**Hand-over after customer visit: round locket pendant**

The customer sells gift jewellery and wants a plain round locket, worn every day on a fine neck chain, that holds two small pictures. They expect to take 20,000 a year.

**Size**
- Body 16 to 20 mm across and at most 6.5 mm thick when shut.
- At most 32 mm long with whatever hangs it on the chain.
- At most 4 g without chain and pictures.

**Pictures**
- At least 11 mm across is to show of each. They must be covered, and the wearer must be able to change them at home with nothing more than a pin.
- With the locket open on its chain, both pictures stand upright, side by side. It opens at least 140 degrees.

**Opening and closing**
- Opened with a thumbnail, pressed shut with a click.
- It should take 3 to 10 N at the edge to open.
- People push an open lid too far. 5 N at its free edge must leave no lasting set.

**Chain**
- The wearer's own chain is threaded through. Its end ring is 3 mm across and must pass.
- The locket lies flat on the chest.
- The chain parts at about 20 N. The locket should stand that pull from any direction without damage, and a tug on the chain must not open it.

**Wear**
- Skin, sweat and clothing. No nickel.
- It must look like polished silver all over.
- It need not be watertight.

**Who makes it**
An ordinary volume jewellery factory: casting, turning, milling, engraving, presses, wire and tube work, stone setting, soldering, laser welding, enamelling, polishing and plating. Its suppliers carry the usual sheet, wire, tube and drawn sections, findings, plastics, glass and card.

---

**What the brief comes down to**

The hard cases are a 5 N push on the open lid, a 20 N pull on the chain, and a catch that clicks at 3 to 10 N within a few hundredths of a millimetre. I choose a body 18 mm across, in the middle of the range.

**1. Two pressed domes, each on a flat rim plate**

Cast halves are the first alternative. They need walls of about 0.8 mm, twice the sheet I use. The sheet halves weigh 2.5 g, so cast ones weigh about 5 g, and still 4 g if shrunk to 16 mm, before hinge and bail.

The second is a dome with its edge turned in as a lip. Even on a 20 mm body, a lip wide enough for a 1.15 mm catch hole with 0.4 mm of metal each side gathers its inner edge by a fifth (1.95/10). It would wrinkle and trap the punch.

So each half is a 0.4 mm dome soldered to a 0.4 mm ring. The dome has a 22 mm crown radius and a 2 mm edge radius, and leaves the rim at 60 degrees, without undercut. Each half is 2.77 mm high.

The metal is brass C260, polished and silver plated. It presses, bends and solders well. Nickel silver is white right through, but lies on the skin.

**2. Pictures behind the rim**

The ring's window is 13 mm. A clear acetate disc, 13.7 mm across and 0.125 mm thick, laps behind it by 0.35 mm. The wearer lifts it with a pin, bows it and lets it spring flat. Behind it lies 1 mm foam. The dome leaves 0.73 mm at the foam's edge, so it is squeezed by about a quarter and holds the cover against the lip.

Four half-sheared pegs on each ring, 0.24 mm high, do two jobs. They centre the cover with 0.05 mm of room inside them, and the dome with about 0.03 mm outside them.

**3. A hinge a quarter turn from the chain**

A hinge at the top would turn one picture upside down. At the side, the locket opens like a book.

Three knuckles of 1.5 mm tube lie end to end, 9.2 mm long on the axis. Five would mean two more solder joints and a pin held at shorter spans, hence stiffer, and I want the pin to bend (decision 5). The axis lies in the seam plane, 8.35 mm from the centre, so the rims close flat.

A straight hinge this long runs past the round outline. Its ends are therefore mitred at 35 degrees, and a grooved strip in each half, the bearer, forms the shoulders. The bearer is wedged between rim and dome, and its inner edge clears the picture cover by 0.05 mm.

The groove is 1.65 mm, leaving 0.075 mm round the tubes for solder or for running. Each rim touches its own knuckles and stands 0.15 mm back from the others. End play is 2 × 0.05 = 0.1 mm.

**4. The bearers stop the lid**

Their heels meet at 160 degrees. A 5 N push at the lid's edge acts 17.35 mm from the axis and the heels about 1 mm from it, so they carry 5 × 17.35/0.99 = 88 N. Over 2.8 mm² that is 32 MPa, against about 110 for annealed brass. The 0.7 mm pin shears at two sections: 88/(2 × 0.385) = 114 MPa.

**5. The hinge pin is also the catch spring**

A spring tongue soldered in by torch would lose its temper. The hinge pin goes in cold, after all soldering, so it can be hard phosphor bronze and keep its spring.

A headed pin stands on the back rim opposite the hinge. Its 1.1 mm head overhangs the edge of a hole in the lid's rim by 0.06 mm. Hinge pin and halves together give at an estimated 170 N/mm, so passing the head takes about 10 N sideways. The cone under the head rises 1 in 4. With friction of 0.2, the lift is 10 × 0.45/0.95 = 4.7 N at the pin, or 4.3 N at the edge.

The hinge pin runs in a 0.74 mm bore in the middle knuckle, which leaves 0.02 mm once both carry 5 µm of silver. The outer bores are 0.8 mm, so that it can bend.

A notch in the back's edge, 0.6 mm deep, gives the thumbnail a flat ledge of 0.5 mm under the lid.

**6. Eye and bail on the back half only**

A tug along the chain then bypasses hinge and catch. The eye is a ring of 1.6 mm wire with its hole from front to back, notched over the edge of the back. The notch follows the curve of rim and dome, so that solder fills it, and above the seam the eye stands 0.15 mm back from the lid. A chain threaded straight through it would turn the locket edge-on, so a loose teardrop bail carries the chain sideways. The bail is 3.9 mm clear inside its crown. Its 1.4 mm neck swings in the eye's 2.2 mm hole.

**How each piece is made at 20,000 a year**

- Domes: blanked, domed in one stroke, trimmed, and lapped flat for rim and bearer. One die set serves both halves.
- Rims: progressive die. Webs between peg and window are one sheet thickness.
- Knuckles: sawn from drawn tube, drilled and reamed in line after soldering.
- Bearers: sawn from one drawn section, the same for both halves.
- Hinge pin: cut wire, riveted in place.
- Catch pin: cold headed in one blow.
- Eye: wound wire, with the notch ground across its seam by a wheel that has the outline of the back's edge.
- Bail: blanked strip, bent, closed through the eye and laser welded.
- Cover and foam: steel-rule die.
- Bought in: sheet, tube, wire, the drawn section, film and foam. No finished components.

**Order of assembly**

1. Solder each dome to its rim over the pegs, then the bearer.
2. Solder the catch pin into the back.
3. Solder the middle knuckle into the back's groove and the outer two into the lid's, each half in its own jig with a steel wire on the hinge axis, and with solder stop elsewhere.
4. Solder the eye to the back, and pickle.
5. Drill and ream the hinge in line with the halves held open, since the catch pin has no hole to enter yet. With a trial wire in the hinge, mark and drill the catch hole, so that soldering errors drop out. Tune the snap and file the nail notch.
6. Close the bail through the eye and weld it.
7. Polish and plate.
8. Fit foam and covers, which could not stand the torch.
9. Push in the hinge pin, rivet it, and check swing and catch.

**Check against the brief**

- Body 16 to 20 mm: met, 18.1 square across the hinge and 19.0 over the hinge's corners.
- Thickness 6.5 mm: met, 5.5.
- Length 32 mm: met, 28 with the bail drawn out.
- Mass 4 g: met, about 370 mm³ of brass × 8.5 mg = 3.1 g.
- Picture 11 mm: met, 13. Changing it with a pin: to be tested.
- Upright pictures: met in the hand, missed when it hangs free, since the open lid's weight tilts the locket by an estimated 35 degrees. Question to the customer: is upright in the hand enough? An eye nearer the hinge would cure the tilt, but hang the shut locket askew. Opening 140 degrees: met, 160.
- Thumbnail opening, click and 3 to 10 N: to be tested. The sum gives 4.3 N, but the loosest mix of parts may give only about 2.6 N at the pin until the catch is tuned by hand.
- 5 N on the open lid: missed. I estimate that the middle knuckle's seat takes about 3 N without set, and sets by some 0.007 mm at 5 N. The heels must bear about 2 mm from the axis (0.99 × 5/3 = 1.65, and a fifth more because the 3 N is a guess), which makes the bearers taller and stouter; then the push has to be tried.
- Chain ring 3 mm: met, 3.9 clear.
- Lying flat: met by the sideways bail.
- 20 N along the chain: to be tested. The eye's joint sees 20/3.3 = 6 MPa, but bending in the bail's hooked tips needs a pull test.
- 20 N across the face: to be tested. With 1.3 mm wire in a shallower notch, the eye's joint would bear an estimated 16 N before its fillet is counted. Its strength in bending goes with its area, seen from the chain, times its height, over the arm of the pull. With 1.6 mm wire the area is 2.8 mm² instead of 1.6, the height 1.05 mm instead of 0.9, and the arm 1.05 times as long: 16 × (2.8 × 1.05)/(1.6 × 0.9)/1.05 = 31 N. The pull test must also show that the 0.4 mm sheet behind the joint holds. A sideways pull in the plane of the body is to be tested.
- A tug must not open it: met along the chain, since the pull stays in the back half. Across the face the bail can fold over and bear on the lid, so the pull test must include the catch; if it opens, the bail has to be kept off the lid.
- No nickel: met in the brass, phosphor bronze and silver. The solder and any undercoat beneath the silver aren't specified yet, and must be ordered free of nickel. Silver look: to be tested at the hinge pin's ends, which are riveted after plating. Brass will show where the plating wears through. How long 5 µm of silver stands sweat and clothing is to be tested too, and the outside needs a thicker coat if that is too short.
- 20,000 a year: the processes above suit it, but it isn't shown. Soldering, riveting and tuning remain handwork, and each minute of it takes 20,000/60 = 333 hours a year; the factory has to time them.

There are two more weaknesses. The catch needs setting again after about 0.02 mm of wear, when 4.3 N has dropped to 3 N, and nothing holds the lid part open, which the brief doesn't ask for. Repeated opening must show how soon the catch wears that far; if daily use gets there early, its head and the hole's edge need a harder metal.

The model below still has the low heels. It can't be released until they are changed and tested, the eye and bail have been pull-tested, the other open points above are settled, and the customer has answered on the tilt.

design.py (build123d, millimetres) builds the pieces and their assembly, and ends with product, the parts list, where each made piece names the folder of its shop programs. Its other words: bodies: what moves as one, the first standing still; joins: how the copies of a body hold; joints: a tree, each at 0 in the pose drawn; holds_by: the pair that keeps a setting, or hand, or load; flexible: thin and springy; stops: copies that meet at the end of a range; order: each copy with the way it comes from, and how far; show: about six seconds of the product at work; stands: false if it is held, hung or bolted down; set: formed after fitting; slack: loose by nature, but captive; yearly: how many are made in a year; spec: the ratings, loads, sizes and flows of such a product.

FILE: design.py
"""Round locket: two pressed domes on rim plates, a three-knuckle hinge in grooved bearers, a pin catch, an eye and a bail."""
from math import asin, cos, degrees, radians, sin, tan

from build123d import *


METAL = "brass C260"
PIN_METAL = "phosphor bronze"  # hard drawn; it goes in after all soldering, and keeps its spring
SHEET = 0.4
GAP = 0.05  # room for solder, and for what must pass

# Halves: each is drawn dome up, with the seam at z = 0 and the hinge toward -y
BODY_R = 9
CROWN_R = 22
EDGE_R = 2
EDGE_SLOPE = 60
EDGE_BREAK = 0.1
CORNER_R = 0.3
WINDOW_D = 13
NAIL_DEPTH, NAIL_SLOPE = 0.6, 50  # thumbnail notch, filed through the back's rim and shell
CROWN_SLOPE = degrees(asin((BODY_R - EDGE_R * sin(radians(EDGE_SLOPE))) / (CROWN_R - EDGE_R)))
HALF_H = SHEET + EDGE_R * (1 - cos(radians(EDGE_SLOPE))) + (CROWN_R - EDGE_R) * (1 - cos(radians(CROWN_SLOPE)))

# Hinge
HINGE_Y = -8.35
HINGE_L = 9.2
TUBE_D = 1.5
MIDDLE_L = 3.4
MITRE = 35
OUTER_X = MIDDLE_L / 2 + GAP
PIN_D = 0.7
MIDDLE_BORE = 0.74  # reamed: a close running fit once pin and bore are plated
OUTER_BORE = 0.8  # room for the pin to bend: with the two halves, it is the spring of the catch
RIVET_D = 1.2  # the heads fill their countersinks, and centre the pin in the outer knuckles
RELIEF, RELIEF_SLOPE = 0.15, 30  # a rim touches its own knuckles, and stands back from the others
OPEN_ANGLE = 160  # the heels of the bearers meet there

# Bearers: grooved strips, wedged between rim and shell; their ends are the hinge's shoulders
GROOVE_D = 1.65
TOE_Y, WEDGE = -6.9, 30  # the slope under the shell starts there
HEEL_R, CREST_R = 1.15, 0.6  # the crest stands 0.4 over the knuckles, without the solder that blends it in
BEVEL = 20  # the ends slope down to the knuckles

# Catch
CATCH_Y = 7.6
CATCH_D = 0.9
CATCH_HEAD_D, CATCH_NOSE_R = 1.1, 0.2
CATCH_FOOT, CATCH_NECK, CATCH_BARB = -0.78, 0.15, 0.55  # heights over the seam; the foot stands on the dome
CATCH_HOLE_D = 1.15  # drilled from the pin's mark once the halves are hinged
CATCH_MOUTH_D = 1.4  # a countersink that leads the head into the hole
CATCH_GRIP = 0.06  # the head overhangs the hole's edge; shut, its cone still presses on it and takes up the hinge's play
CATCH_HOLE_Y = CATCH_Y - CATCH_HEAD_D / 2 + CATCH_GRIP + CATCH_HOLE_D / 2

INSERT_D = 13.7
COVER_T = 0.125
BACKING_T = 1  # free; the dome squeezes its edge by a quarter
PEGS, PEG_D, PEG_H = 4, 1.35, 0.24  # half-sheared in the rims: they centre the inserts within and the shell without
PEG_R = INSERT_D / 2 + GAP + PEG_D / 2

# Eye
EYE_WIRE = 1.6  # for the joint's strength when the chain pulls across the face
EYE_R = 1.9
EYE_X = -11
EYE_DROP = 0.6
EYE_SEAM = 1  # degrees between the ends of the wire, inside the solder joint

# Bail: radii on the outside of its middle line
BAIL_CROWN_R = 2.35
BAIL_LEG_R = 16
BAIL_LEG_TURN = 17
BAIL_TIP_R = 0.75
BAIL_HOLLOW_R = 13
BAIL_W, BAIL_MID_W = 5.8, 4.1
BAIL_TIP_W = 1.4
BAIL_UNDER_TURN = 15.5  # the lower leg is shorter: its tip laps inside the upper one
BAIL_LAP = 2  # the tips are laser welded over this length, and drawn as one
BAIL_L = BAIL_CROWN_R + BAIL_TIP_R + (BAIL_LEG_R - BAIL_TIP_R) * sin(radians(BAIL_LEG_TURN))
BAIL_AT = (-10.6, -0.1, 2.5)
BAIL_LIE = (-9, 3, 11.5)


def mitre_x(y):
    """Where the bevel of the hinge's end crosses y."""
    return HINGE_L / 2 + (y - HINGE_Y) * tan(radians(MITRE))


def mitre_plane():
    return Plane((HINGE_L / 2, 0, 0), z_dir=(cos(radians(MITRE)), -sin(radians(MITRE)), 0))


def dome(inset=0, floor=SHEET):
    """The solid under a shell's outside, or under a face inset from it, down to the floor."""
    with BuildPart() as part:
        with BuildSketch(Plane.XZ):
            with BuildLine():
                crown = JernArc((0, HALF_H - inset), (1, 0), CROWN_R - inset, -CROWN_SLOPE)
                edge = JernArc(crown @ 1, crown % 1, EDGE_R - inset, CROWN_SLOPE - EDGE_SLOPE)
                skirt = PolarLine(edge @ 1, 3, direction=edge % 1)
                Polyline(skirt @ 1, (0, (skirt @ 1).Y), crown @ 0)
            make_face()
        revolve(axis=Axis.Z)
        split(bisect_by=Plane.XY.offset(floor))
    return part.part


def wedge_plane():
    """The face by which a shell lies on its bearer."""
    return Plane((0, TOE_Y, SHEET)).rotated((-WEDGE, 0, 0))


def nail_plane():
    return Plane((0, BODY_R - NAIL_DEPTH, 0)).rotated((NAIL_SLOPE, 0, 0))


def make_front_shell():
    with BuildPart() as part:
        add(dome())
        add(dome(SHEET), mode=Mode.SUBTRACT)
        split(bisect_by=wedge_plane())
    return part.part


def make_back_shell():
    with BuildPart() as part:
        add(make_front_shell())
        split(bisect_by=nail_plane())
    return part.part


def rim_plan(front):
    """A rim's outline, with ears under the bearer and a stepped edge along the knuckles."""
    seat = HINGE_Y + TUBE_D / 2
    edge = seat if front else seat + RELIEF
    with BuildSketch() as plan:
        Circle(BODY_R)
        Polygon((-mitre_x(edge), edge), (mitre_x(edge), edge), (mitre_x(TOE_Y), TOE_Y), (-mitre_x(TOE_Y), TOE_Y), align=None)
        split(bisect_by=Plane.XZ.offset(-edge), keep=Keep.BOTTOM)
        with Locations((0, seat + RELIEF / 2)):
            if front:
                Trapezoid(MIDDLE_L + 6 * RELIEF, RELIEF, RELIEF_SLOPE, mode=Mode.SUBTRACT)
            else:
                Trapezoid(MIDDLE_L, RELIEF, RELIEF_SLOPE, rotation=180)
        fillet(plan.vertices().filter_by(lambda v: v.Y < TOE_Y), CORNER_R)
    return plan.sketch


def pegs():
    return PolarLocations(PEG_R, PEGS, start_angle=180 / PEGS)


def rim(front, hole_y, hole_d):
    with BuildPart() as part:
        with BuildSketch():
            add(rim_plan(front))
        extrude(amount=SHEET)
        fillet(part.edges().group_by(Axis.Z)[0], EDGE_BREAK)
        Hole(WINDOW_D / 2)
        with Locations((0, hole_y)):
            Hole(hole_d / 2)
        with BuildSketch() as spots:
            with pegs():
                Circle(PEG_D / 2)
        extrude(amount=SHEET + PEG_H)
        extrude(spots.sketch, amount=PEG_H, mode=Mode.SUBTRACT)
        if not front:
            split(bisect_by=nail_plane())
    return part.part


def make_front_rim():
    with BuildPart() as part:
        add(rim(True, CATCH_HOLE_Y, CATCH_HOLE_D))
        with Locations(Location((0, CATCH_HOLE_Y, 0), (180, 0, 0))):
            CounterSinkHole(CATCH_HOLE_D / 2, CATCH_MOUTH_D / 2, counter_sink_angle=90)
    return part.part


def make_back_rim():
    return rim(False, CATCH_Y, CATCH_D + GAP)


def rivet_head():
    """The cone of the pin's spread end, square to the bevel."""
    with BuildPart() as part:
        with Locations(mitre_plane()):
            Cone(0, RIVET_D / 2, RIVET_D / 2, align=(Align.CENTER, Align.CENTER, Align.MAX))
    return part.part


def make_middle_knuckle():
    with BuildPart() as part:
        with BuildSketch(Plane.YZ):
            Circle(TUBE_D / 2)
            Circle(MIDDLE_BORE / 2, mode=Mode.SUBTRACT)
        extrude(amount=MIDDLE_L / 2, both=True)
    return part.part


def make_outer_knuckle():
    with BuildPart() as part:
        with BuildSketch(Plane.YZ.offset(OUTER_X)):
            Circle(TUBE_D / 2)
            Circle(OUTER_BORE / 2, mode=Mode.SUBTRACT)
        extrude(amount=HINGE_L / 2)
        split(bisect_by=mitre_plane(), keep=Keep.BOTTOM)
        add(rivet_head(), mode=Mode.SUBTRACT)
    return part.part


def make_hinge_pin():
    with BuildPart() as part:
        with BuildSketch(Plane.YZ):
            Circle(PIN_D / 2)
        extrude(amount=HINGE_L)
        split(bisect_by=mitre_plane(), keep=Keep.BOTTOM)
        add(rivet_head())
        mirror(about=Plane.YZ)
    return part.part


def bearer_section():
    """Across the hinge: the foot on the rim, the slope under the shell, the heel and the groove."""
    with BuildSketch() as section:
        with BuildLine():
            heel = PolarLine((HINGE_Y, 0), HEEL_R, 180 - OPEN_ANGLE / 2)
            slope = PolarLine((TOE_Y, SHEET), (heel @ 1).Y - SHEET, 180 - WEDGE, length_mode=LengthMode.VERTICAL)
            Line(heel @ 1, slope @ 1)
            Polyline(heel @ 0, (HINGE_Y, SHEET), slope @ 0)
        make_face()
        fillet(section.vertices().sort_by_distance(slope @ 1)[0], CREST_R)
        with Locations((HINGE_Y, 0)):
            Circle(GROOVE_D / 2, mode=Mode.SUBTRACT)
    return section.sketch


def make_bearer():
    with BuildPart() as part:
        with BuildSketch(Plane.YZ):
            add(bearer_section())
        extrude(amount=HINGE_L)
        split(bisect_by=Plane((HINGE_L / 2, HINGE_Y, SHEET), z_dir=(1, -tan(radians(MITRE)), tan(radians(BEVEL)))), keep=Keep.BOTTOM)
        mirror(about=Plane.YZ)
    return part.part


def catch_profile():
    with BuildLine() as line:
        shank = Polyline((0, CATCH_FOOT), (CATCH_D / 2, CATCH_FOOT), (CATCH_D / 2, CATCH_NECK), (CATCH_HEAD_D / 2, CATCH_BARB))
        nose = JernArc(shank @ 1, (0, 1), CATCH_NOSE_R, 90)
        Line(nose @ 1, (0, (nose @ 1).Y))
    return line.wire()


def make_catch_pin():
    with BuildPart() as part:
        with BuildSketch(Plane.XZ):
            with BuildLine():
                profile = catch_profile()
                add(profile)
                Line(profile @ 1, profile @ 0)
            make_face()
        revolve(axis=Axis.Z)
    return part.part


def make_eye():
    with BuildPart() as part:
        with BuildSketch(Plane.XZ.rotated((0, 0, EYE_SEAM / 2))):
            with Locations((EYE_R, 0)):
                Circle(EYE_WIRE / 2)
        revolve(axis=Axis.Z, revolution_arc=360 - EYE_SEAM)
        # The notch follows the back's shell and rim; above the seam, the eye stands back from the lid
        add(Pos(-EYE_X, 0, EYE_DROP) * Rot(0, 180, 0) * dome(-GAP / 2), mode=Mode.SUBTRACT)
        for radius, height in ((BODY_R + GAP / 2, EYE_DROP - SHEET), (BODY_R + RELIEF, EYE_DROP)):
            with Locations((-EYE_X, 0, height)):
                Cylinder(radius, EYE_WIRE, align=(Align.CENTER, Align.CENTER, Align.MIN), mode=Mode.SUBTRACT)
    return part.part


def bail_side():
    """The bail's edge in plan, from the crown to the tips."""
    return Edge.make_three_point_arc((-BAIL_L - SHEET, BAIL_W / 2), (-BAIL_L / 2, BAIL_MID_W / 2), (-2 * SHEET, BAIL_TIP_W / 2))


def bail_plan():
    with BuildSketch() as plan:
        with BuildLine():
            side = bail_side()
            add(side)
            Polyline(side @ 1, (BAIL_LAP, BAIL_TIP_W / 2), (BAIL_LAP, 0), (-BAIL_L - SHEET, 0), side @ 0)
        make_face()
        mirror(about=Plane.XZ)
    return plan.sketch


def make_bail():
    """A teardrop of strip, hollow across; its tips lap at the origin and its crown lies toward -x."""
    with BuildPart() as part:
        for plane, turn in ((Plane.XZ, BAIL_LEG_TURN), (Plane.XZ.rotated((180, 0, 0)), BAIL_UNDER_TURN)):
            with BuildLine(plane) as path:
                crown = JernArc((-BAIL_L, 0), (0, 1), BAIL_CROWN_R, -90)
                leg = JernArc(crown @ 1, crown % 1, BAIL_LEG_R, -turn)
                tip = JernArc(leg @ 1, leg % 1, BAIL_TIP_R, turn - 90)
                PolarLine(tip @ 1, BAIL_LAP, -90)
            with BuildSketch():
                with Locations((-BAIL_L - BAIL_HOLLOW_R, 0)):
                    Circle(BAIL_HOLLOW_R + SHEET)
                    Circle(BAIL_HOLLOW_R, mode=Mode.SUBTRACT)
                with Locations((-BAIL_L, 0)):
                    Rectangle(BAIL_L, BAIL_W + SHEET, mode=Mode.INTERSECT)
            sweep(path=path.wire())
        extrude(bail_plan(), amount=BAIL_W, both=True, mode=Mode.INTERSECT)
    return part.part


def disc(thickness):
    with BuildPart() as part:
        with BuildSketch():
            Circle(INSERT_D / 2)
        extrude(amount=thickness)
    return part.part


def make_cover():
    return disc(COVER_T)


def make_backing():
    return disc(BACKING_T)


if __name__ == "__main__":
    front = Pos(0, 0, HALF_H)
    back = front * Rot(0, 180, 0)
    hinge = Pos(0, HINGE_Y, HALF_H)
    knuckle, bearer, cover, backing = make_outer_knuckle(), make_bearer(), make_cover(), make_backing()
    assembly = Compound(children=[
        back * make_back_shell(),  # Back shell-1
        back * make_back_rim(),  # Back rim-1
        front * make_front_shell(),  # Front shell-1
        front * make_front_rim(),  # Front rim-1
        hinge * make_middle_knuckle(),  # Middle knuckle-1
        *[hinge * Rot(0, turn, 0) * knuckle for turn in (0, 180)],  # Outer knuckle
        hinge * make_hinge_pin(),  # Hinge pin-1
        *[half * bearer for half in (back, front)],  # Bearer
        Pos(0, CATCH_Y, HALF_H) * make_catch_pin(),  # Catch pin-1
        Pos(EYE_X, 0, HALF_H - EYE_DROP) * make_eye(),  # Eye-1
        Location(BAIL_AT, BAIL_LIE) * make_bail(),  # Bail-1
        *[half * Pos(0, 0, SHEET) * cover for half in (back, front)],  # Cover
        *[half * Pos(0, 0, SHEET + COVER_T) * backing for half in (back, front)],  # Backing
    ])

SILVER = {"material": METAL, "finish": "polished silver"}
product = {
    "name": "Round locket pendant",
    "yearly": 20000,
    "stands": False,  # it hangs on a chain, and is opened in the hand
    "pieces": {
        "Back shell": {"folder": "back_shell", **SILVER},
        "Back rim": {"folder": "back_rim", **SILVER},
        "Front shell": {"folder": "front_shell", **SILVER},
        "Front rim": {"folder": "front_rim", **SILVER},
        "Middle knuckle": {"folder": "middle_knuckle", **SILVER},
        "Outer knuckle": {"folder": "outer_knuckle", **SILVER},
        "Hinge pin": {"folder": "hinge_pin", **SILVER, "material": PIN_METAL, "set": True},
        "Bearer": {"folder": "bearer", **SILVER},
        "Catch pin": {"folder": "catch_pin", **SILVER},
        "Eye": {"folder": "eye", **SILVER},
        "Bail": {"folder": "bail", **SILVER, "set": True},
        "Cover": {"folder": "cover", "material": "acetate", "finish": "clear", "flexible": True},
        "Backing": {"folder": "backing", "material": "foam", "finish": "white foam", "flexible": True},  # bowed to pass the window
    },
    "bodies": {
        "back": ["Back shell-1", "Back rim-1", "Middle knuckle-1", "Bearer-1", "Catch pin-1", "Eye-1", "Cover-1", "Backing-1"],
        "lid": ["Front shell-1", "Front rim-1", "Outer knuckle-1", "Outer knuckle-2", "Bearer-2", "Hinge pin-1", "Cover-2", "Backing-2"],
        "bail": ["Bail-1"],
    },
    "joins": [  # solder: silver solder by torch, from hard to easy, with solder stop where the other half's knuckles run
        ["Back rim-1", "Back shell-1", "solder"],
        ["Front rim-1", "Front shell-1", "solder"],
        *[["Bearer-1", other, "solder"] for other in ("Back shell-1", "Back rim-1", "Middle knuckle-1")],
        *[["Bearer-2", other, "solder"] for other in ("Front shell-1", "Front rim-1")],
        ["Middle knuckle-1", "Back rim-1", "solder"],
        *[[piece, f"Outer knuckle-{n}", "solder"] for n in (1, 2) for piece in ("Bearer-2", "Front rim-1")],
        *[[piece, other, "solder"] for piece in ("Catch pin-1", "Eye-1") for other in ("Back rim-1", "Back shell-1")],
        *[["Hinge pin-1", f"Outer knuckle-{n}", "stake"] for n in (1, 2)],
        # The film is bowed and springs flat under the lip, not pushed straight past it
        ["Cover-1", "Back rim-1", "snap"],
        ["Cover-2", "Front rim-1", "snap"],
        # The foam's edge is squeezed all round between dome and cover
        ["Backing-1", "Back shell-1", "press"],
        ["Backing-2", "Front shell-1", "press"],
    ],
    "joints": [
        {"name": "open", "type": "hinge", "on": "back", "moves": "lid", "at": [0, HINGE_Y, HALF_H], "axis": [1, 0, 0],
         "range": [0, OPEN_ANGLE], "holds_by": ["Catch pin-1", "Front rim-1"]},  # when shut; once open, it swings freely to its stop
        {"name": "swing", "type": "ball", "on": "back", "moves": "bail", "at": [EYE_X - EYE_R / 2, 0, HALF_H - EYE_DROP], "axis": [0, 0, 1], "slack": True},
    ],
    "stops": [
        {"joint": "open", "at": 0, "between": ["Front rim-1", "Back rim-1"]},
        {"joint": "open", "at": OPEN_ANGLE, "between": ["Bearer-2", "Bearer-1"]},
    ],
    "spec": {"size": [28, 18, None], "grams": 3.1, "loads": [{"on": "Bail-1", "newtons": 20, "way": [-1, 0, 0]}]},
    "order": [
        {"put": ["Back shell-1"]},
        {"put": ["Back rim-1"], "from": [0, 0, 1], "travel": 5},
        {"put": ["Bearer-1"], "from": [0, -1, 0], "travel": 5},
        {"put": ["Catch pin-1"], "from": [0, 0, 1], "travel": 5},
        {"put": ["Middle knuckle-1"], "from": [0, -1, 0], "travel": 5},
        {"put": ["Eye-1"], "from": [-1, 0, 0], "travel": 5},
        {"put": ["Bail-1"], "from": [-1, 0, 0], "travel": 6},
        {"put": ["Backing-1"], "from": [0, 0, 1], "travel": 5},
        {"put": ["Cover-1"], "from": [0, 0, 1], "travel": 5},
        {"group": "lid", "steps": [
            {"put": ["Front shell-1"]},
            {"put": ["Front rim-1"], "from": [0, 0, -1], "travel": 5},
            {"put": ["Bearer-2"], "from": [0, -1, 0], "travel": 5},
            {"put": ["Outer knuckle-1", "Outer knuckle-2"], "from": [0, -1, 0], "travel": 5},
            {"put": ["Backing-2"], "from": [0, 0, -1], "travel": 5},
            {"put": ["Cover-2"], "from": [0, 0, -1], "travel": 5},
        ]},
        {"put": ["@lid"], "from": [0, 0, 1], "travel": 8},
        {"put": ["Hinge pin-1"], "from": [1, 0, 0], "travel": 11},
    ],
    "show": [
        {"move": {"open": OPEN_ANGLE}, "seconds": 2},
        {"move": {"swing.turn": -25}, "seconds": 1},
        {"move": {"swing.turn": 0}, "seconds": 1},
        {"move": {"open": 0}, "seconds": 2},
    ],
}
